We need an oil diffusion pump with a 500 mm inlet for the firms that build vacuum coaters and furnaces. They roll it under the chamber's high-vacuum valve, bolt it up and back it with their own mechanical pump. Plan on 200 a year. It has to pull at least 9,000 L/s of air, get below 5e-6 mbar with the backing line at 0.5 mbar, and let as little oil as possible up into the chamber, because oil spoils their coatings.

The inlet is ISO-F 500 facing up, the outlet ISO-F 100. The valve's underside hangs 1,190 mm above the floor, give or take 5, and floors fall by up to 5 mm per metre. Keep it within 900 mm wide, 1,050 long and 250 kg, and able to cross floor joints with a 3 mm step. The plant gives us 400 V three-phase behind 25 A fuses, and a contactor with a 230 V coil, fused at 4 A, which the pump must drop by itself if it overheats or loses its water. Cooling water is 6 L/min at 4 bar and up to 27 °C, and it may go back at 60 °C at most. Cold pipes sweat, so water running down the outside mustn't reach anything live.

Two things from the service people: everything that gets dirty in the body has to lift out through the inlet for washing, and a heating element must be changeable with the pump on its wheels and the plant's cables still connected. We're a vacuum-vessel fabricator. We won't make press dies or moulds at this volume, and we can't handle tube in lengths over 6 m.

## Design

**What the valve, the water and the mains leave open**

The 501 mm bore has 1,971 cm² of area. Air at room temperature crosses it at 11.6 L/s per cm², so 22,900 L/s is the ceiling and 9,000 means catching 39% of what arrives. Going from 5e-6 to 0.5 mbar is a compression of 100,000.

Water at 6 L/min takes up 418 W/K, so the 33 K allowed carries 13.8 kW. I choose 12 kW, which draws 12,000 / (√3 × 400) = 17.3 A.

**A body that widens beside the jets**

A straight body 510 across leaves a ring of 0.133 m² between its wall and the second jet's lip. A straight body of 610 gives 0.219 m², but its boiler has 1.44 times the area, with as much more oil to heat. So the boiler is 510 across, a belt at jet height is 610, and cones join them and lead to the inlet.

The wall is 5 mm. Collapse pressure is about 2.6 × 200,000 × (5/610)^2.5 / (993/610) = 1.9 MPa, against 0.1 MPa outside. Vacuum alone would allow less; the caster arms set the thickness, as shown below.

**Four stages that lift out**

Three downward rings of vapour and a side ejector share the compression, about 18 each. Two stages would need over 300 each. The lips have radii of 85, 140 and 225, and the ejector blows into the foreline.

The ring stages are 2 mm steel spinnings, stacked on shoulders and held by one M10 tie rod. The widest is 490 across and passes the 501 bore. A recess in the boiler plate centres the stack, and a block under one notch keeps the ejector aimed. The rod is mild steel like the stack: a stainless one would grow nearly 1 mm more over 963 mm at 200 K and slacken the clamp.

**Cold wall, hot floor**

A welded water jacket would put 4 bar on the wall besides the atmosphere, cutting the collapse margin from 19 to under 4. Its water would rust mild steel, and a leak could reach the vacuum. Copper tube, 20 x 1.5, brazed outside keeps water on copper and any leak in the room. The 13.5 turns take about 25 m, so the coil comes in five lengths joined over ferrules. The lowest turn stays well above the oil, which returns hot.

The foreline has its own coils. Three staggered plates in the riser overlap by 24 mm, so no straight line leads through, and the cone's floor falls towards the body to return oil.

**Keeping oil below the valve**

A copper cap hangs round the top nozzle without touching it and catches stray vapour. A water loop on a plate cools it. The loop is one unbroken tube whose legs leave through the inlet flange's rim, so no water joint lies in the vacuum. The cap narrows the gas path to about 0.17 m², a price I accept.

The legs pass under the flange's O-ring groove, and at that depth their seals' M16 threads would break out of the standard 20 mm. So the flange is 25 thick and takes longer bolts.

**Heat from below, cables that stay**

Heaters in the oil would break the vacuum at every change. Six 2 kW plates, 150 across, clamp under a 20 mm boiler plate instead. Its blind M10 holes are 15 deep and leave 5 mm unbroken. Opposite heaters pair up in a delta.

Two normally closed cut-outs in series drop the contactor: 300 °C on the boiler plate, and 100 °C on the cooled wall for lost water. Terminals and cable glands hang on the insulation's cover. The skirt has two halves, and the rear one's window is open at the top, so it drops away under the cables. A drip ring on the shell overhangs the skirt by almost 4 mm.

**Three casters that also level**

A fourth caster would lift off an uneven floor. With 250 kg on the axis, each front caster carries 876 N and the rear 700 N. A 3 mm step against an 81 mm wheel adds a push of 0.408 × 876 = 357 N.

That bends the front stem with about 61 N·m at its 6 mm tommy hole, or some 150 MPa. S235, which yields at 225 MPa in 20 mm bar, would have a margin of 1.5, so the front stems are 42CrMo4. At the arm's root the moment is 207 N·m over 162 mm. Shared above and below the arm, it gives about 150 MPa in a 5 mm shell and over 400 MPa in a 3 mm one. The boiler shell is therefore 5 mm S355.

The stems are screws of 1.5 mm pitch, turned by a tommy bar and locked by set screws. A 10 mm arm alone would hold a front stem by half its diameter, so a 10 mm boss is welded on top and tapped together with the arm, which makes 20. Forks swivel on needle thrust bearings.

**What 200 a year asks of the shapes**

Shell courses are laser cut, rolled and seam welded, with large ports machined after rolling. The inlet flange is turned from a forged ring and the boiler plate from cut plate. Spinning needs only mandrels, so every spun piece has a flat end and opens one way. Small round parts are turned, brackets and arms laser cut, and coils bent from annealed copper. The pieces we make are nickel plated where they face the vacuum, and the fasteners there are stainless.

Heaters, cut-outs, terminal blocks, glands, bearings, bushes, seals, fasteners and slings are bought.

**Building it from the bottom up**

Boiler plate, oil tubes and boiler shell are welded first, then the foreline cone while the shell is open. The other courses follow one by one, welded from inside, with coil lengths slid on between them because a narrow coil cannot pass the belt. Flange, arms, foreline coils and riser come next, then leak test, plating and paint. Casters, heaters, insulation, wiring and skirt follow. Last come tie rod, jet stack, cold cap and water loop, from above.

**Check against the brief**

- Speed of 9,000 L/s, 5e-6 mbar, 0.5 mbar backing and oil carry-over: to be tested.
- ISO-F 500 and ISO-F 100: met in diameters and bolt circles. The outlet is tapped M8, as the 130 mm riser leaves no room for nuts.
- Valve height and floor slope: met. The inlet stands at 1,188, sinks 9 mm to roll under, and rises to 1,195 on a sloping floor with 21 mm of rear thread still engaged.
- Size: met, 811 wide with the casters at their worst swivel, 918 long.
- Mass: met, 222 kg.
- 3 mm joints: missed if pushed at the inlet, otherwise to be tested. Both front wheels need 2 × 357 = 714 N, but 2,452 × 0.204 / 1.188 = 421 N up there tips the pump over them, 0.204 m ahead of the axis. So two textile slings, 2 m long, must come in the box; they aren't in the model yet. Each is looped round a front arm, where the boss and stem keep it from slipping off, and two people draw the pump over aslant, one front wheel and 357 N at a time. At the arms' height that tips it with 357 × 0.22 = 79 N·m, against the 500 it can stand. That pull has to be tested.
- Fuses: met, 17.3 A.
- Cut-outs: rated 250 V and 5 A, so the coil circuit suits them. Their trip points on the real boiler plate and wall are to be tested.
- Water: met at 400 V, 27 + 12,000/418 = 56 °C even if all the heat ends in it. Not shown for mains 10% high, where the heaters give 12 × 1.1² = 14.5 kW and the water could reach 62 °C. Before release, either the heat lost to the air is measured and proves large enough, or the heaters get a lower rating. The installer must pipe the loop and three coils in series.
- Water on live parts: to be tested.
- Washing: met for the jet stack and cold cap. Missed for the riser's plates, which are welded in and can only be flushed in place. If the buyer accepts the outlet as their way out, they must become a loose stack, and the riser narrower to suit its 102 mm bore. How well they catch oil without their weld to the cooled wall is then to be tested.
- Heater change: to be tested. The lowered cover has under 10 mm to spare over the floor, and that only if the insulation board is held up and taken out after it. Each heater comes out only with its long stud unscrewed, and the rear skirt half has only about 200 mm before the rear wheel. That half is 260 deep, and with a straight seam its floor would then start 200 from the axis, under the glands, which reach 246. So the front half's floor has a tongue 200 wide and 96 deep, and behind it the rear floor starts at 200 + 96 = 296. The cover comes out to the front, with the leads to the heaters, the boiler, the wall and the skirt undone and half a metre of slack in the plant's cables.
- Temperatures under the skirt, and at the thermostat lead's lower clip, are estimates to be measured on the first pump.
- 200 a year without dies or moulds, tube under 6 m: met. The longest coil length is about 5.9 m.

The model that follows still has the riser's plates welded in. They hold up its release, and the buyer must answer first.

design.py (build123d, millimetres) builds the pieces and their assembly, and ends with product, the parts list, where each made piece names the folder of its shop programs. Its other words: bodies: what moves as one, the first standing still; joins: how the copies of a body hold; joints: a tree, each at 0 in the pose drawn; order: each copy with the way it comes from, and how far; show: about six seconds of the product at work; yearly: how many are made in a year; spec: the ratings, loads, sizes and flows of such a product; harnesses: wires and cables with their ends, holds and runs, cut to length; fills: oil, gas, sand, potting or vacuum in a vessel, not drawn. Part 1 of 2:

FILE: design.py
"""Oil diffusion pump with a bulged body: three jet stages and an ejector, 12 kW."""
from math import atan, ceil, cos, degrees, hypot, radians, sin, sqrt

from build123d import *


# Shell
TOP, WALL, BODY_R, BELT_R, NECK_R = 1188, 5, 255, 305, 256
SHELL_Z, LOWER_Z, BELT_Z, UPPER_Z, NECK_Z = 145, 428, 627, 882, 1163
SHELL = [(SHELL_Z, BODY_R), (LOWER_Z, BODY_R), (BELT_Z, BELT_R), (UPPER_Z, BELT_R), (NECK_Z, NECK_R)]
FIT_UP, BRAZE_GAP = 0.1, 0.1  # nominal: what is welded or brazed is dressed to fit and pulled up at tacking
# Diameters and bolt circles of ISO-F 500 and ISO-F 100 (ISO 1609)
INLET = dict(d=610, bore=501, t=TOP - NECK_Z, circle=580, holes=16, hole=14, ring=(530, 7))
OUTLET = dict(d=165, bore=102, t=12, circle=145, holes=8, hole=8, ring=(110, 4))  # tapped M8, as the riser leaves no room for nuts
GROOVE_WIDE, GROOVE_DEEP = 1.3, 0.75  # in cords

# Foreline
FORE_Z, FORE_WALL, FORE_PORT, RISER_PORT = 325, 3, 104, 59
FORE = [(246, 56.5), (458, 32)]  # y and radius of the cone's ends before they are notched
RISER_Y, RISER_R, RISER_Z, RISER_H = 510, 65, 275, 392
CUP_D, CUP_H, CUP_PLUG, CUP_SOCKET = 80, 70, 20, 52
BAFFLE_T, BAFFLE_LAP, BAFFLE_AT = 5, 12, (510, 560, 610)  # staggered plates that reach past the axis

# Water coils: (turns, place along the axis)
BODY_TUBE, FORE_TUBE, TUBE_WALL = 20, 15, 1.5
TAIL = 3  # in diameters: straight ends that leave the wall and take the water fittings
BODY_COIL = [(0, 372), (0.25, 391),  # the first quarter turn climbs over the foreline cone
             (0.5, 400), (1, 422), (5, 636), (10, 890), (13.5, 1065)]
COIL_JOINTS = (0, 3.25, 6.25, 9.25, 12.25, 13.5)  # lengths of 6 m at most, brazed over ferrules at the back
FERRULE_D, FERRULE_BORE, FERRULE_L, FERRULE_STOP, JOINT_GAP = 16.7, 14, 16, (19, 1), 1.6
CONE_COIL, CONE_START = [(0, 275), (5, 425)], 105  # leaves the cone at its side to clear the body coil
CONE_DIE, CONE_GRIP = 24, 1.5 * FORE_TUBE  # one die, and between bends a straight to clamp, which is brazed to the cone
RISER_COIL = [(0, 415), (8, 615)]

# Casters
PLATE, ARM_Z, ARM_REACH, ARM_TIP, ARM_ROOT, ARM_TAPER, ARM_ANGLES = 10, 218, 407.5, 35, 81, 15, (210, 330)
BOSS_D = 36  # as thick as the arm that it is welded on, so that the stem engages a whole diameter
FORK_PLATE, FORK_T, CHEEK_TOE, CHEEK_HEEL = (61, 51), 12, 25, 41.5  # the thrust bearing is sunk in the plate
WHEEL_D, AXLE_D, BUSH_D, AXLE_PLAY, PRESS = 81, 15, 20, 0.06, 0.05  # axles and bushes
FRONT = dict(top=158, stem=20, rise=105, mouth=ARM_Z, cheek=46, gap=21, trail=11.5, tread=18, axle=35)
REAR = dict(top=164, stem=30, rise=72, mouth=RISER_Z - CUP_H, cheek=50, gap=31, trail=7.5, tread=11, axle=51)
# A stem is levelled with a tommy bar and locked by a set screw
STEM_PITCH, LEVEL_TURNS, TOMMY, TOMMY_Z, LOCK, LOCK_L, LOCK_TIP, CUP_LOCK_Z = 1.5, 6, 6, 26, (6, 1), 25, (4, 2), 8
# A fork swivels under its stem's collar on a needle thrust bearing AXK 2035, round a shoulder screw ISO 7379 12 x 10
THRUST, COLLAR_T, KINGPIN_D, KINGPIN_L, KINGPIN_THREAD, KINGPIN_TAPPED, END_PLAY = (35, 20, 4), 3.5, 12, 10, 16, 19, 0.2
RACE_D, RACE_DEPTH, KINGPIN_HOLE = THRUST[0] + 0.4, FORK_T + THRUST[2] + END_PLAY - KINGPIN_L, KINGPIN_D + 0.1
COLLAR_Z = THRUST[2] - RACE_DEPTH

# Boiler
BOILER_Z, BOILER_T, BOILER_RIM, RIM_LEAD, OIL_DEPTH = 150, 20, 3, 2, 24
FLOOR = BOILER_Z + BOILER_T
ROD, ROD_PITCH, ENGAGE, TAPPED, TAP_LEAD, NUT_H, M4 = 10, 1.5, 10, 12.5, 2.5, 8.4, (4, 0.7)
OIL_PORTS, DRAIN_Z, DRAIN_D, DRAIN_NECK, DRAIN_BORE = [(-107, -186), (107, -186)], 72, 28, 22, 14.5  # drain and level tube
DRAIN_THREAD, DRAIN_TAPPED, DRAIN_RING = 16, 16, (20, 16.2, 1.5)  # a copper ring, as the drain runs at 240 C
BLOCK = (12, 20, 13)

# Jet stack: inside profiles of the spinnings, (radius, depth under the flat end)
SHEET, CORNER = 2, 6
SLIP, FOOT_PLAY, TUBE_PLAY, PLUG_PLAY = 0.5, 0.8, 1.5, 0.3  # a side
TUBE_R, TUBE_Z, TUBE_H = 45, 245, 855
BASE_NECK, BASE_R, FOOT_R, BASE_H, MIDDLE_NECK, MIDDLE_H = 145, 220, 243, 448, 72, 250
BASE = [(125, 0), (BASE_NECK, 0), (BASE_NECK, 58), (202, 86), (202, 118), (BASE_R, 170), (BASE_R, BASE_H - 52),
        (FOOT_R, BASE_H - 34), (FOOT_R, BASE_H)]
MIDDLE = [(TUBE_R + TUBE_PLAY, 0), (MIDDLE_NECK, 0), (MIDDLE_NECK, 54), (110, 70), (122, MIDDLE_H),
          (BASE_NECK + SHEET + SLIP, MIDDLE_H), (BASE_NECK + SHEET + SLIP, MIDDLE_H + 17), (225, 355)]
UPPER = [(TUBE_R + FIT_UP, 0), (MIDDLE_NECK + SHEET + SLIP, 0), (MIDDLE_NECK + SHEET + SLIP, 17), (140, 100)]
CAP = [(5.25, 0), (52, 0), (85, 48)]
PORT_D, PORT_DEPTH, BASE_PORTS, MIDDLE_PORTS = 25, 35, 24, 12
NOTCH, NOTCHES, KEY_SLOT, KEY_LEAD = (30, 10), 6, (BLOCK[0] + 1, BLOCK[2] + 2), 13
PLUG_SPIGOT, PLUG_R, PLUG_FLARE, PLUG_H, PLUG_BOSS, PLUG_TOP = 10, 57, 12, 15, 12, 31
PLUG_BORE, ORIFICE, ORIFICES, ORIFICE_R = 10.5, 25, 6, 27.5
EJECTOR_Y, EJECTOR_L, EJECTOR_D, EJECTOR_THROAT, EJECTOR_MOUTH = 192, 50, 40, 25, 36
SPLASH_Z, SPLASH_GAP, SPLASH_BORE, SPLASH_D, SPLASH_ARM = 232, 24, 300, 330, 30
BELL_R, BELL_GAP, BELL_Z = 115, 3, SPLASH_Z + SPLASH_GAP - SHEET
BELL = [(52, 0), (66, 0), (BELL_R, 40), (BELL_R, BELL_Z - FLOOR - BELL_GAP)]
BASE_Z = FLOOR + BASE_H
MIDDLE_Z = BASE_Z + SHEET + MIDDLE_H
PLUG_Z = TUBE_Z + TUBE_H
CAP_Z = PLUG_Z + PLUG_TOP
TIE_L, TIE_THREAD, FOOT_THREAD, VENT, VENT_AT = 1015, 46, 22, 3, 26

# Cold cap on the tie rod, under a plate with a water loop whose legs leave through seals in the inlet flange
COLD, COLD_T, COLD_Z = [(5.25, 0), (85, 0), (112, 89)], 3, 1161
COOLER_D, COOLER_T, COOLER_SLOT, COOLER_CIRCLE, COOLER_HOLES, COOLER_HOLE = 160, 5, 28, 136, 6, 5
LOOP_D, LOOP_WALL, LOOP_R, LOOP_BEND_Y, LOOP_END_Y = 10, 1, 22, -45, 332
LOOP_Z = COLD_Z + COLD_T + COOLER_T + BRAZE_GAP + LOOP_D / 2
LOOP_HOLE, LOOP_RING, SEAL_D, SEAL_L = 11, (LOOP_D, 2), 13, 3
FOLLOWER, FOLLOWER_Y, FOLLOWER_L, FOLLOWER_NOSE, FOLLOWER_HEAD, FOLLOWER_BORE = (16, 1.5), 287, 20, (14, 6), (19, 5), 10.5

# Heating
HEATERS, HEATER_R, HEATER_D, HEATER_T, CRUSH_T, CLAMP_T, BOARD_T = 6, 160, 150, 16, 1, 5, 12
POSTS, POST_D, POST_H, POST_HOLE, STUD_HOLE = [(-45, -15), (-45, 15)], 10, 30, 16, 11
SWITCH_AT, SWITCH_H, SWITCH_HOLE, SWITCH_TAPPED = (-95, 165), 24, 30, 8  # between two heaters
SEAT_ANGLE, SEAT_Z, SEAT_D, SEAT_H, SEAT_TAPPED, THERMOSTAT_H = 110, 415, 14, 10, 5.5, 10  # between the two lowest water turns
COVER_D, CLINCH, STUD_L, STUD_WASHER = 494, 5.4, 105, (20, 10.5, 2)
EARTH, EARTH_AT, PAN_EARTHS, EARTH_NUT, TOOTHED_WASHER = (6, 1), (40, 69), [(190, -25), (215, 25)], 5.2, (11, 6.4, 0.7)
GLAND_Y, BRACKET_W, BRACKET_H, BRACKET_WING = 216, 120, 44, 32
POWER_GLAND, POWER_X, SMALL_GLAND, SMALL_X = 25, 31, 16, (-6, -38)  # the small ones take the control and thermostat leads
AIR_HOLE, AIR_RINGS = 10, [(60, 16), (85, 24)]  # air enters by the floor and leaves under the drip ring
HEATER_Z = BOILER_Z - HEATER_T
CLAMP_Z = HEATER_Z - CRUSH_T - CLAMP_T
COVER_Z = CLAMP_Z - NUT_H - 2 * STUD_WASHER[2] - SHEET  # clamped on metal; the board lies free on it
SKIRT_R, SKIRT_Z, SKIRT_H, PAN_Z = 260, 51, 94, 66
# Two halves, which drop 15 and slide out. The rear one leaves the cables behind: its window is open at the top, where a lintel
# on the shell hides the heaters
SKIRT_SEAM, WINDOW, SILL, LINTEL_ARC, LINTEL_H = 0.4, 112, PAN_Z + SHEET - SKIRT_Z, 28, 36
TONGUE = (200, 96)  # width and depth, on the front floor; it takes in all the air holes behind the seam
DRIP, DRIP_T = [(263, 145), (256, 158)], 2  # the skirt's top is an eave on the shell that sheds water

# Wiring: the power terminals lie to the right of the glands, those of the cut-outs to the left
VOLTS, WATTS, COIL_AMPS = 400, 12000, 0.5  # the cut-outs switch the 230 V coil of the plant's contactor
TERMINAL, TERMINAL_L, TERMINAL_COLLAR, TERMINAL_NUT, TERMINAL_WASHER, LUG_T = (5, 0.8), 18, (8, 8), (8, 5.7), (10, 1), 1
TERMINALS, TERMINALS_AT, POLES, POLE_PITCH, BLOCK_SCREW_Y, M4_HOLE = (36, 112, 10), Pos(108, 146, COVER_Z), 5, 18, 50, 4.5
LINK, BARRIER = (10, 2), (2, 18)  # width and height
CONTROL, CONTROL_AT, CONTROL_POLES, CONTROL_PITCH, CONTROL_BORE = (22, 44, 20), Pos(-50, 152, COVER_Z), 3, 15, 4
TAB, TAB_PITCH = (6.3, 0.8, 8), 10  # the thermal switch's tabs, DIN 46244
SUPPLY_D, CONTROL_D, GLAND_GRIP, STRIP_AT = 11.4, 5, 16, 12  # the glands are drawn shut on their cables
CLIP_W, CLIP_T, CLIP_TAB, STANDOFF = 9, 1, 7, (7.1, M4[0], 22)  # standoffs keep the leads off the hot cover
TRUNK_CLIP, BRANCH_CLIP, LEAD_CLIP = 13, 11, 5
COVER_CLIPS = [(TRUNK_CLIP, (170, 80), 0), (TRUNK_CLIP, (100, 0), 90), (BRANCH_CLIP, (32, 0), 90),  # bore, place, side of the screw
               (LEAD_CLIP, (192, 128), 270), (LEAD_CLIP, (200, 50), 180), (LEAD_CLIP, (222, -80), 180)]
WALL_CLIPS = [(SEAT_ANGLE - 2, 325), (96, 205)]  # angle and height of the seats for the wall thermostat's lead

UP = (Align.CENTER, Align.CENTER, Align.MIN)
DOWN = (Align.CENTER, Align.CENTER, Align.MAX)
FLIP = Rot(0, 180, 0)
ALONG_Y = Rot(-90, 0, 0)


def polar(r, angle):
    return r * cos(radians(angle)), r * sin(radians(angle))


def between(table, x):
    """Reads a table of (x, value) along straight lines."""
    (x0, a), (x1, b) = next((pair for pair in zip(table, table[1:]) if x <= pair[1][0]), table[-2:])
    return a + (b - a) * (x - x0) / (x1 - x0)


HEATER_PLACES = [Rot(0, 0, 360 / HEATERS * (k + 0.5)) * Pos(HEATER_R, 0) for k in range(HEATERS)]
STUDS = [tuple(place.position)[:2] for place in HEATER_PLACES]
ALL_POSTS = [tuple((place * Pos(*post)).position)[:2] for place in HEATER_PLACES for post in POSTS]
TERMINAL_SCREWS = [tuple((at * Pos(0, side * y)).position)[:2]
                   for at, y in ((TERMINALS_AT, BLOCK_SCREW_Y), (CONTROL_AT, CONTROL_PITCH / 2)) for side in (-1, 1)]
STANDOFFS = [tuple(Vector(at) + polar(bore / 2 + CLIP_TAB, side))[:2] for bore, at, side in COVER_CLIPS]
VENTS = [polar(r, 360 / count * (k + 0.5)) for r, count in AIR_RINGS for k in range(count)]
COOLER_SCREWS = [polar(COOLER_CIRCLE / 2, 360 / COOLER_HOLES * k) for k in range(COOLER_HOLES)]
FEEDTHROUGHS = [Pos(x, FOLLOWER_Y, LOOP_Z) * ALONG_Y for x in (LOOP_R, -LOOP_R)]
ARM_LOCK = Plane((ARM_REACH, 0, PLATE / 2), z_dir=polar(1, 90 - ARM_TAPER)).offset(ARM_TIP)
CUP_LOCK = Plane((0, -CUP_D / 2, CUP_LOCK_Z - CUP_H), z_dir=(0, -1, 0))


def turned(*profile):
    with BuildPart() as piece:
        with BuildSketch(Plane.XZ):
            Polygon(*profile, align=None)
        revolve(axis=Axis.Z)
    return piece.part


def disc(d, t, *holes):
    """A round plate with groups of holes: (diameter, places)."""
    with BuildPart() as piece:
        Cylinder(d / 2, t, align=UP)
        for size, places in holes:
            with Locations(*places):
                Hole(size / 2)
    return piece.part


def tube(d, bore, h):
    return disc(d, h, (bore, [(0, 0)]))


def tapped(d, pitch, depth):
    """A blind thread and the tap's lead beyond it, either side of z = 0."""
    with BuildPart() as tool:
        Cylinder(d / 2, 2 * depth)
        Cylinder((d - pitch) / 2, 2 * (depth + TAP_LEAD))
    return tool.part


def cone(r0, r1, h, t):
    across = t * hypot(h, r1 - r0) / h
    return turned((r0 - across, 0), (r0, 0), (r1, h), (r1 - across, h))


# ---- Shell and foreline
def groove(ring):
    """Inner radius, outer radius and depth of an O-ring's face groove."""
    bore, cord = ring
    return bore / 2, bore / 2 + GROOVE_WIDE * cord, GROOVE_DEEP * cord


def flange(d, bore, t, circle, holes, hole, ring):
    inner, outer, depth = groove(ring)
    with BuildPart() as piece:
        add(tube(d, bore, t))
        with BuildSketch(Plane.XY.offset(t)):
            Circle(outer)
            Circle(inner, mode=Mode.SUBTRACT)
        extrude(amount=-depth, mode=Mode.SUBTRACT)
        with PolarLocations(circle / 2, holes, 180 / holes):
            Hole(hole / 2)
    return piece.part


def make_inlet_flange():
    with BuildPart() as piece:
        add(flange(**INLET))
        with Locations((0, 0, -NECK_Z)), Locations(*FEEDTHROUGHS):
            for d, start in (LOOP_HOLE, -50), (SEAL_D, -SEAL_L), (FOLLOWER[0] - FOLLOWER[1], 0), (FOLLOWER[0], TAP_LEAD):
                with Locations((0, 0, start)):
                    Cylinder(d / 2, 80, align=UP, mode=Mode.SUBTRACT)
    return piece.part


def make_foreline_flange():
    return flange(**OUTLET)


def make_upper_cone():
    return cone(BELT_R, NECK_R, NECK_Z - UPPER_Z, WALL)


def make_shell_belt():
    return tube(2 * BELT_R, 2 * (BELT_R - WALL), UPPER_Z - BELT_Z)


def make_lower_cone():
    return cone(BODY_R, BELT_R, BELT_Z - LOWER_Z, WALL)


def ported_tube(r, t, h, port, port_z):
    with BuildPart() as piece:
        add(tube(2 * r, 2 * (r - t), h))
        with Locations(Pos(0, 0, port_z) * ALONG_Y):
            Cylinder(port / 2, 2 * r, align=UP, mode=Mode.SUBTRACT)
    return piece.part


def make_boiler_shell():
    return ported_tube(BODY_R, WALL, LOWER_Z - SHELL_Z, FORE_PORT, FORE_Z - SHELL_Z)


def make_riser():
    return ported_tube(RISER_R, FORE_WALL, RISER_H, RISER_PORT, FORE_Z - RISER_Z)


def make_foreline_cone():
    """Both ends are notched to sit on the shell and on the riser."""
    (y0, r0), (y1, r1) = FORE
    with BuildPart() as piece:
        add(cone(r0, r1, y1 - y0, FORE_WALL))
        for y, r in (0, BODY_R), (RISER_Y, RISER_R):
            with Locations(Pos(0, 0, y - y0) * ALONG_Y):
                Cylinder(r, 4 * r0, mode=Mode.SUBTRACT)
    return piece.part


def make_riser_cup():
    """Closes the riser level with the cone's floor, so that oil runs back, and takes the rear stem."""
    with BuildPart() as piece:
        Cylinder(CUP_D / 2, CUP_H, align=DOWN)
        Cylinder(RISER_R - FORE_WALL - FIT_UP, CUP_PLUG, align=UP)
        with Locations(CUP_LOCK):
            Hole(LOCK[0] / 2, CUP_D / 2)
        with Locations((0, 0, -CUP_H)):
            add(tapped(REAR["stem"], STEM_PITCH, CUP_SOCKET), mode=Mode.SUBTRACT)
    return piece.part


def make_baffle_disc():
    """Welded along its rim to the riser's cooled wall."""
    with BuildPart() as piece:
        Cylinder(RISER_R - FORE_WALL - FIT_UP, BAFFLE_T, align=UP)
        split(bisect_by=Plane.XZ.offset(-BAFFLE_LAP))
    return piece.part


def make_boiler_plate():
    with BuildPart() as piece:
        Cylinder(BODY_R - WALL - FIT_UP, BOILER_T + BOILER_RIM, align=UP)
        with Locations((0, 0, BOILER_T)):
            Cylinder(FOOT_R + SHEET + FOOT_PLAY, BOILER_RIM, align=UP, mode=Mode.SUBTRACT)  # centres the jet base
            add(tapped(ROD, ROD_PITCH, TAPPED), mode=Mode.SUBTRACT)
        chamfer(piece.edges().group_by(Axis.Z)[-1].sort_by(SortBy.RADIUS)[0], RIM_LEAD)
        with Locations(*STUDS):
            add(tapped(ROD, ROD_PITCH, TAPPED), mode=Mode.SUBTRACT)
        with Locations(SWITCH_AT):
            add(tapped(*M4, SWITCH_TAPPED), mode=Mode.SUBTRACT)
        with Locations(EARTH_AT):
            add(tapped(*EARTH, TAPPED), mode=Mode.SUBTRACT)
        with Locations(*OIL_PORTS):
            Hole(DRAIN_NECK / 2)
    return piece.part


def oil_tube(rise):
    with BuildPart() as piece:
        Cylinder(DRAIN_D / 2, BOILER_Z - DRAIN_Z, align=UP)
        Cylinder(DRAIN_NECK / 2 - FIT_UP, FLOOR + rise - DRAIN_Z, align=UP)
        Hole(DRAIN_BORE / 2)
        Hole(DRAIN_THREAD / 2, DRAIN_TAPPED)
    return piece.part


def make_drain_tube():
    return oil_tube(0)


def make_level_tube():
    """Oil is filled through it by a hose; what stands above its mouth runs back, which leaves the right charge."""
    return oil_tube(OIL_DEPTH)


def make_thermostat_seat():
    with BuildPart() as piece:
        Cylinder(SEAT_D / 2, SEAT_H, align=DOWN)
        add(tapped(*M4, SEAT_TAPPED), mode=Mode.SUBTRACT)
    return piece.part


def make_locating_block():
    with BuildPart() as piece:
        Box(*BLOCK, align=UP)
    return piece.part


# ---- Water coils
def body_coil(k):
    return dict(stations=BODY_COIL, turns=COIL_JOINTS[k:k + 2], wall=SHELL, d=BODY_TUBE)


RISER_WINDING = dict(stations=RISER_COIL, turns=[turn for turn, _ in RISER_COIL], wall=[(0, RISER_R), (TOP, RISER_R)], d=FORE_TUBE)


def coil_point(stations, wall, d, angle):
    """Radius and height of the centre of a tube that lies on a wall of (z, radius)."""
    z, reach = between(stations, angle / 360), d / 2 + BRAZE_GAP
    return max(between(wall, z + dz) + dr for dr, dz in (polar(reach, lean) for lean in range(-15, 16))), z


def tails(stations, turns, d):
    """The straight length at each end of a piece of coil: none where the next piece joins."""
    return [TAIL * d * (turns[k] == stations[k][0]) for k in (0, -1)]


def across_coil(stations, wall, d, turn):
    """The plane across the tube, facing the way that it is wound."""
    behind, ahead = [Vector(*polar(r, angle), z) for angle in (360 * turn - 1, 360 * turn + 1) for r, z in [coil_point(stations, wall, d, angle)]]
    return Plane((behind + ahead) / 2, z_dir=ahead - behind)


def coil(stations, turns, wall, d):
    angles = range(round(360 * turns[0]), round(360 * turns[1]) + 1, 15)
    points = [(*polar(r, angle), z) for angle in angles for r, z in [coil_point(stations, wall, d, angle)]]
    path, parts = Edge.make_spline(points), len(points) // 12
    first, last = [0 if tail else JOINT_GAP / 2 / path.length for tail in tails(stations, turns, d)]
    marks = [first + (1 - first - last) * k / parts for k in range(parts + 1)]
    with BuildPart() as piece:
        with BuildSketch(Plane(path @ first, z_dir=((path % first).X, (path % first).Y, 0))):
            Circle(d / 2)
            Circle(d / 2 - TUBE_WALL, mode=Mode.SUBTRACT)
        sweep(path=Wire([path.trim(*ends) for ends in zip(marks, marks[1:])]), is_frenet=True)
        for end, tail in zip(piece.faces().filter_by(GeomType.PLANE).sort_by(Axis.Z), tails(stations, turns, d)):
            if tail:
                extrude(end, tail)
    return piece.part


def make_coil_ferrule():
    """Lines up two lengths from inside; the braze is fed at the stop and draws itself round both laps."""
    with BuildPart() as piece:
        Cylinder(FERRULE_D / 2, FERRULE_L)
        chamfer(piece.edges().filter_by(GeomType.CIRCLE), 0.5)
        Cylinder(FERRULE_STOP[0] / 2, FERRULE_STOP[1])
        Hole(FERRULE_BORE / 2)
    return piece.part


def make_body_coil_a():
    return coil(**body_coil(0))


def make_body_coil_b():
    return coil(**body_coil(1))


def make_body_coil_c():
    return coil(**body_coil(2))


def make_body_coil_d():
    return coil(**body_coil(3))


def make_body_coil_e():
    return coil(**body_coil(4))


def cone_coil_path():
    """Left-handed, with the middle of each straight on the cone."""
    def spot(angle, out=1):
        r, z = coil_point(CONE_COIL, FORE, FORE_TUBE, angle)
        return Vector(*polar(r * out, -angle), z)

    angle = 360 * CONE_COIL[-1][0]
    corners = [spot(angle) + polar(TAIL * FORE_TUBE, -angle - 90)]
    while angle > CONE_START:
        half = degrees(atan(CONE_GRIP / 2 / (coil_point(CONE_COIL, FORE, FORE_TUBE, angle)[0] - CONE_DIE)))
        corners.append(spot(angle - half, 1 / cos(radians(half))))
        angle -= 2 * half
    with BuildLine() as line:
        FilletPolyline(*corners, spot(angle, 1.01) + polar(TAIL * FORE_TUBE, 90 - angle), radius=CONE_DIE)
    return line.wire()


def make_cone_coil():
    path = cone_coil_path()
    with BuildPart() as piece:
        with BuildSketch(Plane(path @ 0, z_dir=path % 0)):
            Circle(FORE_TUBE / 2)
            Circle(FORE_TUBE / 2 - TUBE_WALL, mode=Mode.SUBTRACT)
        sweep(path=path)
    return piece.part


def make_riser_coil():
    return coil(**RISER_WINDING)


# ---- Casters
def make_caster_arm():
    root = (sqrt(BODY_R**2 - ARM_ROOT**2), ARM_ROOT)
    x, y = polar(ARM_TIP, 90 - ARM_TAPER)
    with BuildPart() as piece:
        with BuildSketch():
            with BuildLine():
                Polyline((ARM_REACH + x, y), root, (root[0], -ARM_ROOT), (ARM_REACH + x, -y))
                RadiusArc((ARM_REACH + x, y), (ARM_REACH + x, -y), ARM_TIP)
            make_face()
            Circle(BODY_R, mode=Mode.SUBTRACT)
        extrude(amount=PLATE)
        with Locations((ARM_REACH, 0)):
            Hole(FRONT["stem"] / 2)
        with Locations(ARM_LOCK):
            Hole(LOCK[0] / 2, ARM_TIP)
    return piece.part


def make_stem_boss():
    """Welded on the arm before both are tapped in one pass."""
    return tube(BOSS_D, FRONT["stem"], PLATE)


def stem_thread(caster):
    """Length of thread: what is screwed in, the travel left for levelling, and the run-out."""
    return caster["top"] + caster["rise"] - caster["mouth"] + (LEVEL_TURNS + 1) * STEM_PITCH


def stem(caster):
    with BuildPart() as piece:
        Cylinder(caster["stem"] / 2, caster["rise"], align=UP)
        chamfer(piece.edges().sort_by(Axis.Z)[-1], 1)
        with Locations((0, 0, COLLAR_Z)):
            Cylinder(THRUST[0] / 2, COLLAR_T, align=UP)
            add(tapped(ROD, ROD_PITCH, KINGPIN_TAPPED), mode=Mode.SUBTRACT)
        with Locations(Pos(0, 0, TOMMY_Z) * Rot(0, 90, 0)):
            Hole(TOMMY / 2)
    return piece.part


def make_fork_plate():
    with BuildPart() as piece:
        Box(*FORK_PLATE, FORK_T, align=UP)
        with Locations((0, 0, FORK_T)):
            CounterBoreHole(KINGPIN_HOLE / 2, RACE_D / 2, RACE_DEPTH)
    return piece.part


def cheek(caster):
    half, top = caster["cheek"] / 2, caster["top"] - FORK_T
    with BuildPart() as piece:
        with BuildSketch():
            Polygon((-half, CHEEK_HEEL), (half, CHEEK_TOE), (half, top), (-half, top), align=None)
        extrude(amount=PLATE)
        with Locations((caster["trail"], WHEEL_D / 2)):
            Hole(AXLE_D / 2)
    return piece.part


def wheel(caster):
    with BuildPart() as piece:
        add(tube(WHEEL_D, BUSH_D, caster["tread"]))
        chamfer(piece.edges().filter_by(GeomType.CIRCLE), 0.5)
    return piece.part


def axle_profile(caster):
    """Slips through one cheek and the bush; its thick end is pressed into the other cheek."""
    run, tight, length = (AXLE_D - AXLE_PLAY) / 2, (AXLE_D + PRESS) / 2, caster["axle"]
    seat = (length - caster["gap"]) / 2
    return [(0, length), (run - 0.5, length), (run, length - 0.5), (run, seat), (tight, seat - 0.5), (tight, 0)]


def make_front_stem():
    return stem(FRONT)


def make_rear_stem():
    return stem(REAR)


def make_front_cheek():
    return cheek(FRONT)


def make_rear_cheek():
    return cheek(REAR)


def make_front_wheel():
    return wheel(FRONT)


def make_rear_wheel():
    return wheel(REAR)


def make_front_axle():
    return turned(*axle_profile(FRONT), (0, 0))


def make_rear_axle():
    return turned(*axle_profile(REAR), (0, 0))


# ---- Jet stack
def mandrel(profile):
    with BuildLine() as line:
        FilletPolyline(*profile, radius=CORNER)
    return line.wire()


def spun(profile, t=SHEET, ports=0):
    """A spinning with its flat end down; vapour leaves by a ring of ports in its neck."""
    section = Face(mandrel(profile).offset_2d(t, side=Side.RIGHT))
    with BuildPart() as piece:
        with BuildSketch(Plane.XZ):
            add(section)
        revolve(axis=Axis.Z)
        if ports:
            with Locations((0, 0, PORT_DEPTH)), PolarLocations(profile[1][0], ports, 180 / ports):
                Cylinder(PORT_D / 2, 4 * t, rotation=(0, 90, 0), mode=Mode.SUBTRACT)
    return piece.part


def make_jet_base():
    with BuildPart() as piece:
        add(spun(BASE, ports=BASE_PORTS))
        with Locations(Pos(0, BASE_R, BASE_Z - FORE_Z) * ALONG_Y):
            Cylinder(EJECTOR_D / 2, 4 * SHEET, mode=Mode.SUBTRACT)
        with Locations((0, 0, BASE_H)):
            with PolarLocations(FOOT_R, NOTCHES):  # oil returns through these
                Box(4 * SHEET, *NOTCH, align=DOWN, mode=Mode.SUBTRACT)
            with PolarLocations(FOOT_R, 1, 90):  # sits over the locating block
                Box(4 * SHEET, *KEY_SLOT, align=DOWN, mode=Mode.SUBTRACT)
        with BuildSketch(Plane.XZ), Locations((0, BASE_H)):
            RegularPolygon(KEY_LEAD, 4)  # flares the slot's mouth
        extrude(amount=-BODY_R, mode=Mode.SUBTRACT)
    return piece.part


def make_fractionating_bell():
    """Dips into the oil over the heaters' inner edges and leads about an eighth of the vapour to the top nozzle."""
    return spun(BELL)


def make_middle_tier():
    return spun(MIDDLE, ports=MIDDLE_PORTS)


def make_upper_tier():
    return spun(UPPER)


def make_top_cap():
    return spun(CAP)


def make_central_tube():
    return tube(2 * TUBE_R, 2 * (TUBE_R - SHEET), TUBE_H)


def make_orifice_plug():
    """Its rim forms the top nozzle's throat with the cap, whose height the boss sets."""
    spigot = TUBE_R - SHEET - PLUG_PLAY
    with BuildPart() as piece:
        add(turned((0, -PLUG_SPIGOT), (spigot, -PLUG_SPIGOT), (spigot, 0), (TUBE_R + 1, 0), (PLUG_R, PLUG_FLARE),
                   (PLUG_R, PLUG_H), (PLUG_BOSS, PLUG_H), (PLUG_BOSS, PLUG_TOP), (0, PLUG_TOP)))
        Hole(PLUG_BORE / 2)
        with PolarLocations(ORIFICE_R, ORIFICES):
            Hole(ORIFICE / 2)
    return piece.part


def make_ejector_nozzle():
    r = EJECTOR_D / 2 - FIT_UP
    return turned((EJECTOR_THROAT / 2, 0), (r, 0), (r, EJECTOR_L), (EJECTOR_MOUTH / 2, EJECTOR_L))


def make_splash_ring():
    return tube(2 * (BASE_R - FIT_UP), SPLASH_BORE, SHEET)


def make_splash_plate():
    with BuildPart() as piece:
        with BuildSketch():
            Rectangle(2 * BASE_R, SPLASH_ARM)
            Rectangle(SPLASH_ARM, 2 * BASE_R)
            Circle(BASE_R - FIT_UP, mode=Mode.INTERSECT)
            Circle(SPLASH_D / 2)
        extrude(amount=SHEET)
        Hole(TUBE_R + TUBE_PLAY)
    return piece.part


def make_tie_rod():
    """The bore and cross hole let the blind thread under the rod be pumped out."""
    with BuildPart() as piece:
        Cylinder(ROD / 2, TIE_L, align=UP)
        chamfer(piece.edges().filter_by(GeomType.CIRCLE), 1)
        Hole(VENT / 2, VENT_AT + 2)
        with Locations(Pos(0, 0, VENT_AT) * ALONG_Y):
            Hole(VENT / 2)
    return piece.part


# ---- Cold cap
def make_cold_cap():
    with BuildPart() as piece:
        add(spun(COLD, COLD_T))
        with Locations(*COOLER_SCREWS):
            Hole(CLINCH / 2)
    return piece.part


def make_cooling_plate():
    """The slot passes the rod's nut while the loop's legs are pushed through the flange."""
    with BuildPart() as piece:
        add(disc(COOLER_D, COOLER_T, (COOLER_HOLE, COOLER_SCREWS), (COOLER_SLOT, [(0, 0)])))
        Box(COOLER_SLOT, COOLER_D, COOLER_T, align=(Align.CENTER, Align.MIN, Align.MIN), mode=Mode.SUBTRACT)
    return piece.part


def make_water_loop():
    with BuildPart() as piece:
        with BuildLine():
            legs = [Line((x, LOOP_END_Y), (x, LOOP_BEND_Y)) for x in (LOOP_R, -LOOP_R)]
            TangentArc(legs[0] @ 1, legs[1] @ 1, tangent=legs[0] % 1)
        with BuildSketch(Plane(legs[0] @ 0, z_dir=legs[0] % 0)):
            Circle(LOOP_D / 2)
            Circle(LOOP_D / 2 - LOOP_WALL, mode=Mode.SUBTRACT)
        sweep()
    return piece.part


def make_seal_follower():
    """Bottoms in the flange and shuts the O-ring's pocket."""
    with BuildPart() as piece:
        Cylinder(FOLLOWER_NOSE[0] / 2, FOLLOWER_NOSE[1], align=UP)
        with Locations((0, 0, FOLLOWER_L)):
            Cylinder(FOLLOWER[0] / 2, FOLLOWER_L - FOLLOWER_NOSE[1], align=DOWN)
            add(hexagon(*FOLLOWER_HEAD))
        Hole(FOLLOWER_BORE / 2)
    return piece.part


# ---- Heating
def make_crush_plate():
    return disc(HEATER_D, CRUSH_T, (STUD_HOLE, [(0, 0)]), (POST_HOLE, POSTS))


def make_clamp_plate():
    return disc(HEATER_D, CLAMP_T, (STUD_HOLE, [(0, 0)]), (POST_HOLE, POSTS))


BOARD_HOLES = [(DRAIN_D + 4, OIL_PORTS), (POST_HOLE, ALL_POSTS), (SWITCH_HOLE, [SWITCH_AT]), (STUD_HOLE, [EARTH_AT])]


def make_insulation():
    return disc(COVER_D, BOARD_T, *BOARD_HOLES, (STUD_WASHER[0] + 1, STUDS), (10, TERMINAL_SCREWS))


def make_insulation_cover():
    return disc(COVER_D, SHEET, *BOARD_HOLES, (STUD_HOLE, STUDS), (CLINCH, TERMINAL_SCREWS), (STANDOFF[0], STANDOFFS))


GLAND_HOLES = [(POWER_GLAND + 0.5, POWER_X), *[(SMALL_GLAND + 0.5, x) for x in SMALL_X]]


def make_gland_bracket():
    """Hangs from the cover and closes the skirt's window, so the leads stay gripped when the skirt is off."""
    with BuildPart() as piece:
        with BuildSketch():
            with Locations((0, BRACKET_WING)):
                RectangleRounded(BRACKET_W, 2 * (BRACKET_WING + SHEET), 2 * SHEET)
                RectangleRounded(BRACKET_W - 2 * SHEET, 2 * BRACKET_WING, SHEET, mode=Mode.SUBTRACT)
            split(bisect_by=Plane.XZ.offset(-BRACKET_WING))
        extrude(amount=BRACKET_H / 2, both=True)
        for d, x in GLAND_HOLES:
            with Locations(Pos(x, 0) * ALONG_Y):
                Hole(d / 2)
    return piece.part


def make_drip_ring():
    with BuildPart() as piece:
        with BuildSketch(Plane.XZ):
            with BuildLine():
                Line(*DRIP)
            trace(line_width=DRIP_T)
        revolve(axis=Axis.Z)
    return piece.part


def make_window_lintel():
    with BuildPart() as piece:
        with BuildSketch(Plane.YZ.rotated((0, 0, -LINTEL_ARC / 2))), Locations((BODY_R + FIT_UP, 0)):
            Rectangle(SHEET, LINTEL_H, align=Align.MIN)
        revolve(axis=Axis.Z, revolution_arc=LINTEL_ARC)
    return piece.part


def halved(whole, side, window_at):
    """The front (-1) or rear (1) half; the rear one is notched for the leads."""
    with BuildPart() as piece:
        add(whole)
        split(bisect_by=Plane((0, side * SKIRT_SEAM / 2), z_dir=(0, side)))
        with Locations(window_at):
            Box(WINDOW, 2 * SKIRT_R, SKIRT_H, align=(Align.CENTER, Align.MIN, Align.MIN), mode=Mode.SUBTRACT)
    return piece.part


def skirt(side):
    return halved(tube(2 * SKIRT_R, 2 * (SKIRT_R - SHEET), SKIRT_H), side, (0, 0, SILL))


def skirt_floor(side):
    """The front floor's tongue fills what the rear one leaves open, so that the rear half, slid back, clears the lowered glands."""
    holes = (STUD_HOLE, STUDS), (DRAIN_D + 4, OIL_PORTS), (AIR_HOLE, VENTS), (EARTH[0], PAN_EARTHS)
    gap, far = side * SKIRT_SEAM / 2, -side * SKIRT_R
    x, y = TONGUE[0] / 2 + gap, TONGUE[1] + gap
    with BuildPart() as piece:
        add(disc(2 * (SKIRT_R - SHEET - FIT_UP), SHEET, *holes))
        with BuildSketch():
            Polygon((-SKIRT_R, far), (-SKIRT_R, gap), (-x, gap), (-x, y), (x, y), (x, gap), (SKIRT_R, gap), (SKIRT_R, far), align=None)
        extrude(amount=2 * SHEET, both=True, mode=Mode.SUBTRACT)
        with Locations((0, GLAND_Y)):
            Box(WINDOW, SKIRT_R, SKIRT_H, align=(Align.CENTER, Align.MIN, Align.CENTER), mode=Mode.SUBTRACT)
    return piece.part


def make_front_skirt():
    return skirt(-1)


def make_rear_skirt():
    return skirt(1)


def make_front_skirt_floor():
    return skirt_floor(-1)


def make_rear_skirt_floor():
    return skirt_floor(1)


# ---- Bought parts
def terminal_stud():
    """Hangs from z = 0; ring lugs lie on its collar."""
    with BuildPart() as piece:
        Cylinder(TERMINAL[0] / 2, TERMINAL_L, align=DOWN)
        add(FLIP * hexagon(*TERMINAL_COLLAR))
    return piece.part


def make_heater():
    with BuildPart() as piece:
        add(tube(HEATER_D, STUD_HOLE, HEATER_T))
        with Locations(*POSTS):
            Cylinder(POST_D / 2, POST_H, align=DOWN)
            add(Pos(0, 0, -POST_H) * terminal_stud())
    return piece.part


def hexagon(flats, h):
    with BuildPart() as piece:
        with BuildSketch():
            RegularPolygon(flats / 2, 6, major_radius=False)
        extrude(amount=h)
    return piece.part


def make_nut(d, flats, h):
    with BuildPart() as piece:
        add(hexagon(flats, h))
        Hole(d / 2)
    return piece.part


def make_clinch_nut():
    with BuildPart() as piece:
        Cylinder(7.9 / 2, 2, align=UP)
        Cylinder(CLINCH / 2, 0.9, align=DOWN)
        Hole(M4[0] / 2)
    return piece.part


def make_screw(d, length, head, key):
    with BuildPart() as piece:
        Cylinder(head / 2, d, align=UP)
        Cylinder(d / 2, length, align=DOWN)
        with Locations((0, 0, d / 2)):
            add(hexagon(key, d), mode=Mode.SUBTRACT)
    return piece.part


def make_kingpin():
    with BuildPart() as piece:
        add(make_screw(ROD, KINGPIN_L + KINGPIN_THREAD, 18, 6))
        Cylinder(KINGPIN_D / 2, KINGPIN_L, align=DOWN)
    return piece.part


def make_set_screw():
    with BuildPart() as piece:
        Cylinder(LOCK[0] / 2, LOCK_L - LOCK_TIP[1], align=DOWN)
        Cylinder(LOCK_TIP[0] / 2, LOCK_L, align=DOWN)
        add(hexagon(3, -3.5), mode=Mode.SUBTRACT)
    return piece.part


def fitting(thread, length, flats, hex_h, d, h, bore=0):
    """A screw-in part: thread below z = 0, hexagon and round body above."""
    with BuildPart() as piece:
        add(hexagon(flats, hex_h))
        Cylinder(d / 2, h, align=UP)
        Cylinder(thread / 2, length, align=DOWN)
        if bore:
            Hole(bore / 2)
    return piece.part


def make_thermal_switch():
    with BuildPart() as piece:
        add(fitting(M4[0], 6, 17, 5, 16, SWITCH_H))
        with Locations((0, 0, SWITCH_H)), GridLocations(0, TAB_PITCH, 1, 2):
            Box(*TAB, align=UP)
    return piece.part


def pole(k, side):
    """The stud of pole k (L1, L2, L3, PE, PE) that faces the glands (-1) or the skirt (1)."""
    return side * POLE_PITCH / 2, ((POLES - 1) / 2 - k) * POLE_PITCH


def make_terminal_block():
    """A link joins the two studs of each pole, and one the two earth poles; barriers stand between the others."""
    with BuildPart() as piece:
        Box(*TERMINALS, align=DOWN)
        with GridLocations(0, 2 * BLOCK_SCREW_Y, 1, 2):
            Hole(M4_HOLE / 2)
        with Locations((0, 0, -TERMINALS[2])):
            with GridLocations(POLE_PITCH, POLE_PITCH, 2, POLES):
                add(terminal_stud())
            with GridLocations(0, POLE_PITCH, 1, POLES):
                Box(POLE_PITCH + LINK[0], *LINK, align=DOWN)
            with Locations(pole(3.5, 0)):
                Box(LINK[0], POLE_PITCH, LINK[1], align=DOWN)
            with Locations(*[pole(k + 0.5, 0) for k in range(3)]):
                Box(TERMINALS[0], *BARRIER, align=DOWN)
    return piece.part


def make_control_block():
    """Each wire has a clamp of its own, whose screw is sunk in the ceramic."""
    with BuildPart() as piece:
        Box(*CONTROL, align=DOWN)
        with Locations((0, 0, -CONTROL[2] / 2)), GridLocations(0, CONTROL_PITCH, 1, CONTROL_POLES):
            Cylinder(CONTROL_BORE / 2, CONTROL[0], rotation=(0, 90, 0), mode=Mode.SUBTRACT)
        with Locations(Pos(0, 0, -CONTROL[2]) * FLIP):
            with GridLocations(CONTROL[0] / 2, CONTROL_PITCH, 2, CONTROL_POLES):
                Hole(CONTROL_BORE / 2, CONTROL_BORE)
            with GridLocations(0, CONTROL_PITCH, 1, 2):
                CounterBoreHole(M4_HOLE / 2, 4, CONTROL[2] - TERMINALS[2])
    return piece.part


def make_terminal_nut():
    with BuildPart() as piece:
        add(make_nut(TERMINAL[0], *TERMINAL_NUT))
        add(tube(TERMINAL_WASHER[0], TERMINAL[0], TERMINAL_WASHER[1]))
    return piece.part


def clip_eye(bore):
    return Pos(bore / 2 + CLIP_TAB, 0, bore / 2 + CLIP_T) * ALONG_Y


def make_clip(bore):
    """A P-clip, shut by the screw through both its ends."""
    with BuildPart() as piece:
        Cylinder(CLIP_W / 2, 2 * CLIP_T, align=UP)
        Box(bore / 2 + CLIP_TAB, CLIP_W, 2 * CLIP_T, align=(Align.MIN, Align.CENTER, Align.MIN))
        Hole(M4_HOLE / 2)
        with Locations(clip_eye(bore)):
            Cylinder(bore / 2 + CLIP_T, CLIP_W)
            Hole(bore / 2)
    return piece.part


def make_o_ring(bore, cord):
    with BuildPart() as piece:
        Torus((bore + cord) / 2, cord / 2)
    return piece.part


CONE_COIL_AT, RISER_COIL_AT = Pos(0, 0, FORE_Z) * ALONG_Y * Rot(0, 0, -90), Pos(0, RISER_Y) * Rot(0, 0, 90)
FERRULES = [across_coil(BODY_COIL, SHELL, BODY_TUBE, turn) for turn in COIL_JOINTS[1:-1]]
EARTH_LUGS = [Pos(*EARTH_AT, COVER_Z - 2 * EARTH_NUT) * FLIP, *[Pos(*at, PAN_Z + SHEET + EARTH_NUT) for at in PAN_EARTHS]]
BRACKET_AT = Pos(0, GLAND_Y, COVER_Z - BRACKET_H / 2)
GLANDS = [BRACKET_AT * Pos(x, 0) * ALONG_Y for _, x in GLAND_HOLES]
SEATS = [Plane((0, 0, z), x_dir=polar(1, angle + 90), z_dir=polar(1, angle)).offset(BODY_R + SEAT_H)
         for angle, z in ((SEAT_ANGLE, SEAT_Z), *WALL_CLIPS)]
SEAT = SEATS[0]
CLIPS = [*[(bore, Pos(*at, COVER_Z + SHEET - STANDOFF[2]) * Rot(0, 0, side) * FLIP) for (bore, _, side), at in zip(COVER_CLIPS, STANDOFFS)],
         *[(LEAD_CLIP, seat.location) for seat in SEATS[1:]]]
# The collars of the terminal studs, and how many lugs lie on each
POST_SEATS = [(Pos(*at, HEATER_Z - POST_H - TERMINAL_COLLAR[1]) * FLIP, 1 + k % 2) for k, at in enumerate(ALL_POSTS)]
POLE_SEATS = {(k, side): (TERMINALS_AT * Pos(*pole(k, side), -TERMINALS[2] - TERMINAL_COLLAR[1]) * FLIP, 1 + (k < 3 and side > 0))
              for k in range(POLES) for side in (-1, 1)}
# The left arm is turned over, so that both set screws face the back
ARMS = [Rot(0, 0, ARM_ANGLES[0]) * Pos(0, 0, ARM_Z + PLATE) * Rot(180, 0, 0), Rot(0, 0, ARM_ANGLES[1]) * Pos(0, 0, ARM_Z)]
LOCKS = [*[at * ARM_LOCK.location for at in ARMS], Pos(0, RISER_Y, RISER_Z) * CUP_LOCK.location]
CASTERS = [(Rot(0, 0, angle) * Pos(ARM_REACH, 0), FRONT) for angle in ARM_ANGLES] + [(Pos(0, RISER_Y) * Rot(0, 0, -90), REAR)]


def forks(caster, place):
    return [at * place for at, kind in CASTERS if kind is caster]


def cheeks(caster):
    return [at * Pos(0, 0, z) for at in forks(caster, Rot(90, 0, 0)) for z in (caster["gap"] / 2, -caster["gap"] / 2 - PLATE)]


def on_axle(caster, length):
    return forks(caster, Pos(caster["trail"], -length / 2, WHEEL_D / 2) * ALONG_Y)


def ring_z(face, ring):
    return face - groove(ring)[2] + ring[1] / 2


if __name__ == "__main__":
    nut, earth_nut, fork_plate = make_nut(ROD, 16, NUT_H), make_nut(EARTH[0], 10, EARTH_NUT), make_fork_plate()
    assembly = Compound(children=[
        Pos(0, 0, SHELL_Z) * make_boiler_shell(),  # Boiler shell-1
        Pos(0, 0, BOILER_Z) * make_boiler_plate(),  # Boiler plate-1
        Pos(0, 0, LOWER_Z) * make_lower_cone(),  # Lower cone-1
        Pos(0, 0, BELT_Z) * make_shell_belt(),  # Shell belt-1
        Pos(0, 0, UPPER_Z) * make_upper_cone(),  # Upper cone-1
        Pos(0, 0, NECK_Z) * make_inlet_flange(),  # Inlet flange-1
        Pos(0, 0, ring_z(TOP, INLET["ring"])) * make_o_ring(*INLET["ring"]),  # Inlet O-ring-1
        Pos(0, FORE[0][0], FORE_Z) * ALONG_Y * make_foreline_cone(),  # Foreline cone-1
        Pos(0, RISER_Y, RISER_Z) * Rot(0, 0, 180) * make_riser(),  # Riser-1
        Pos(0, RISER_Y, RISER_Z) * make_riser_cup(),  # Riser cup-1
        Pos(0, RISER_Y, RISER_Z + RISER_H) * make_foreline_flange(),  # Foreline flange-1
        Pos(0, RISER_Y, ring_z(RISER_Z + RISER_H + OUTLET["t"], OUTLET["ring"])) * make_o_ring(*OUTLET["ring"]),  # Foreline O-ring-1
        *[Pos(0, RISER_Y, z) * Rot(0, 0, 180 * k) * make_baffle_disc() for k, z in enumerate(BAFFLE_AT)],  # Baffle disc
        make_body_coil_a(),  # Body coil A-1
        make_body_coil_b(),  # Body coil B-1
        make_body_coil_c(),  # Body coil C-1
        make_body_coil_d(),  # Body coil D-1
        make_body_coil_e(),  # Body coil E-1
        *[at.location * make_coil_ferrule() for at in FERRULES],  # Coil ferrule
        CONE_COIL_AT * make_cone_coil(),  # Cone coil-1
        RISER_COIL_AT * make_riser_coil(),  # Riser coil-1
        *[at * make_caster_arm() for at in ARMS],  # Caster arm
        *[at * make_stem_boss() for at in forks(FRONT, Pos(0, 0, ARM_Z + PLATE))],  # Stem boss
        *[at * make_set_screw() for at in LOCKS],  # Set screw
        *[at * make_front_stem() for at in forks(FRONT, Pos(0, 0, FRONT["top"]))],  # Front stem

        *[at * make_rear_stem() for at in forks(REAR, Pos(0, 0, REAR["top"]))],  # Rear stem
        *[at * Pos(0, 0, caster["top"] - FORK_T) * fork_plate for at, caster in CASTERS],  # Fork plate
        *[at * Pos(0, 0, caster["top"] - RACE_DEPTH) * tube(*THRUST) for at, caster in CASTERS],  # Thrust bearing
        *[at * Pos(0, 0, caster["top"] + COLLAR_Z - KINGPIN_L) * FLIP * make_kingpin() for at, caster in CASTERS],  # Kingpin
        *[at * make_front_cheek() for at in cheeks(FRONT)],  # Front cheek
        *[at * make_rear_cheek() for at in cheeks(REAR)],  # Rear cheek
        *[at * make_front_wheel() for at in on_axle(FRONT, FRONT["tread"])],  # Front wheel
        *[at * make_rear_wheel() for at in on_axle(REAR, REAR["tread"])],  # Rear wheel
        *[at * tube(BUSH_D + PRESS, AXLE_D, FRONT["gap"] - 1) for at in on_axle(FRONT, FRONT["gap"] - 1)],  # Front bush
        *[at * tube(BUSH_D + PRESS, AXLE_D, REAR["gap"] - 1) for at in on_axle(REAR, REAR["gap"] - 1)],  # Rear bush
        *[at * make_front_axle() for at in on_axle(FRONT, FRONT["axle"])],  # Front axle
        *[at * make_rear_axle() for at in on_axle(REAR, REAR["axle"])],  # Rear axle
        Pos(0, FOOT_R + SHEET - BLOCK[1] / 2, FLOOR) * make_locating_block(),  # Locating block-1
        Pos(0, 0, BASE_Z) * FLIP * make_jet_base(),  # Jet base-1
        Pos(0, EJECTOR_Y, FORE_Z) * ALONG_Y * make_ejector_nozzle(),  # Ejector nozzle-1
        Pos(0, 0, SPLASH_Z) * make_splash_ring(),  # Splash ring-1
        Pos(0, 0, SPLASH_Z + SPLASH_GAP) * make_splash_plate(),  # Splash plate-1
        Pos(0, 0, BELL_Z) * FLIP * make_fractionating_bell(),  # Fractionating bell-1
        Pos(0, 0, MIDDLE_Z) * FLIP * make_middle_tier(),  # Middle tier-1
        Pos(0, 0, MIDDLE_Z + SHEET) * FLIP * make_upper_tier(),  # Upper tier-1
        Pos(0, 0, TUBE_Z) * make_central_tube(),  # Central tube-1
        Pos(0, 0, PLUG_Z) * make_orifice_plug(),  # Orifice plug-1
        Pos(0, 0, CAP_Z) * FLIP * make_top_cap(),  # Top cap-1
        Pos(0, 0, FLOOR - ENGAGE) * make_tie_rod(),  # Tie rod-1
        *[Pos(0, 0, z) * nut for z in (FLOOR, CAP_Z + SHEET, CAP_Z + SHEET + NUT_H, COLD_Z - NUT_H, COLD_Z + COLD_T)],  # Rod nut
        Pos(0, 0, COLD_Z) * FLIP * make_cold_cap(),  # Cold cap-1
        *[Pos(*at, COLD_Z) * FLIP * make_clinch_nut() for at in COOLER_SCREWS],  # Cap clinch nut
        Pos(0, 0, COLD_Z + COLD_T) * make_cooling_plate(),  # Cooling plate-1
        *[Pos(*at, COLD_Z + COLD_T + COOLER_T) * make_screw(4, 12, 7, 3) for at in COOLER_SCREWS],  # Plate screw
        Pos(0, 0, LOOP_Z) * make_water_loop(),  # Water loop-1
        *[at * Pos(0, 0, LOOP_RING[1] / 2 - SEAL_L) * make_o_ring(*LOOP_RING) for at in FEEDTHROUGHS],  # Loop O-ring
        *[at * make_seal_follower() for at in FEEDTHROUGHS],  # Seal follower
        Pos(*OIL_PORTS[0], DRAIN_Z) * make_drain_tube(),  # Drain tube-1
        Pos(*OIL_PORTS[1], DRAIN_Z) * make_level_tube(),  # Level tube-1
        *[Pos(*at, DRAIN_Z - DRAIN_RING[2]) * tube(*DRAIN_RING) for at in OIL_PORTS],  # Drain seal
        *[Pos(*at, DRAIN_Z - DRAIN_RING[2]) * FLIP * fitting(DRAIN_THREAD, 12, 17, 9, 21, 3) for at in OIL_PORTS],  # Drain plug
        *[Pos(*at, BOILER_Z + ENGAGE) * Cylinder(ROD / 2, STUD_L, align=DOWN) for at in STUDS],  # Long stud
        *[at * Pos(0, 0, HEATER_Z) * make_heater() for at in HEATER_PLACES],  # Heater
        *[at * Pos(0, 0, HEATER_Z - CRUSH_T) * make_crush_plate() for at in HEATER_PLACES],  # Crush plate
        *[at * Pos(0, 0, CLAMP_Z) * make_clamp_plate() for at in HEATER_PLACES],  # Clamp plate
        *[Pos(*at, z) * tube(*STUD_WASHER) for z in (CLAMP_Z - STUD_WASHER[2], COVER_Z + SHEET) for at in STUDS],  # Stud washer
        *[Pos(*at, CLAMP_Z - STUD_WASHER[2] - NUT_H) * nut for at in STUDS],  # Heater nut
        Pos(*SWITCH_AT, BOILER_Z) * FLIP * make_thermal_switch(),  # Thermal switch-1
        *[at.location * make_thermostat_seat() for at in SEATS],  # Thermostat seat
        SEAT.location * fitting(4, 4, 14, 8, 13, THERMOSTAT_H),  # Wall thermostat-1
        Pos(0, 0, COVER_Z + SHEET) * make_insulation(),  # Insulation-1
        Pos(0, 0, COVER_Z) * make_insulation_cover(),  # Insulation cover-1
        *[Pos(*at, COVER_Z - NUT_H) * nut for at in STUDS],  # Cover nut
        TERMINALS_AT * make_terminal_block(),  # Terminal block-1
        CONTROL_AT * make_control_block(),  # Control block-1
        *[Pos(*at, COVER_Z - TERMINALS[2]) * FLIP * make_screw(4, 16, 7, 3) for at in TERMINAL_SCREWS],  # Block screw
        *[Pos(*at, COVER_Z + SHEET) * make_clinch_nut() for at in TERMINAL_SCREWS],  # Clinch nut
        *[at * Pos(0, 0, lugs * LUG_T) * make_terminal_nut() for at, lugs in (*POST_SEATS, *POLE_SEATS.values())],  # Terminal nut
        *[Pos(*at, COVER_Z + SHEET) * FLIP * tube(*STANDOFF) for at in STANDOFFS],  # Standoff
        *[at * make_clip(bore) for bore, at in CLIPS if bore == TRUNK_CLIP],  # Trunk clip
        *[at * make_clip(bore) for bore, at in CLIPS if bore == BRANCH_CLIP],  # Branch clip
        *[at * make_clip(bore) for bore, at in CLIPS if bore == LEAD_CLIP],  # Lead clip
        *[at * Pos(0, 0, 2 * CLIP_T) * make_screw(4, 6, 7, 3) for _, at in CLIPS],  # Clip screw
        Pos(*EARTH_AT, BOILER_Z + ENGAGE) * Cylinder(EARTH[0] / 2, 65, align=DOWN),  # Earth stud-1
        Pos(*EARTH_AT, BOILER_Z) * FLIP * earth_nut,  # Earth lock nut-1
        *[Pos(*at, PAN_Z) * disc(EARTH[0], 16) for at in PAN_EARTHS],  # Skirt earth stud
        *[at * Pos(0, 0, z) * earth_nut for at in EARTH_LUGS for z in (-EARTH_NUT, TOOTHED_WASHER[2] + LUG_T)],  # Earth nut
        *[at * tube(*TOOTHED_WASHER) for at in EARTH_LUGS],  # Toothed washer
        make_drip_ring(),  # Drip ring-1
        Pos(0, 0, BOILER_Z - LINTEL_H) * make_window_lintel(),  # Window lintel-1
        Pos(0, 0, SKIRT_Z) * make_front_skirt(),  # Front skirt-1
        Pos(0, 0, SKIRT_Z) * make_rear_skirt(),  # Rear skirt-1
        Pos(0, 0, PAN_Z) * make_front_skirt_floor(),  # Front skirt floor-1
        Pos(0, 0, PAN_Z) * make_rear_skirt_floor(),  # Rear skirt floor-1
        *[Pos(*at, z) * nut for z in (PAN_Z + SHEET, PAN_Z - NUT_H) for at in STUDS],  # Skirt nut
        BRACKET_AT * make_gland_bracket(),  # Gland bracket-1
        GLANDS[0] * fitting(POWER_GLAND, 7, 29, 24, 27, 30, SUPPLY_D),  # Power gland-1
        GLANDS[0] * Pos(0, 0, -SHEET) * FLIP * make_nut(POWER_GLAND, 30, 3.5),  # Power gland nut-1
        *[at * fitting(SMALL_GLAND, 6, 19, 17, 17, 21, CONTROL_D) for at in GLANDS[1:]],  # Cable gland
        *[at * Pos(0, 0, -SHEET) * FLIP * make_nut(SMALL_GLAND, 19, 3) for at in GLANDS[1:]],  # Gland nut
    ])
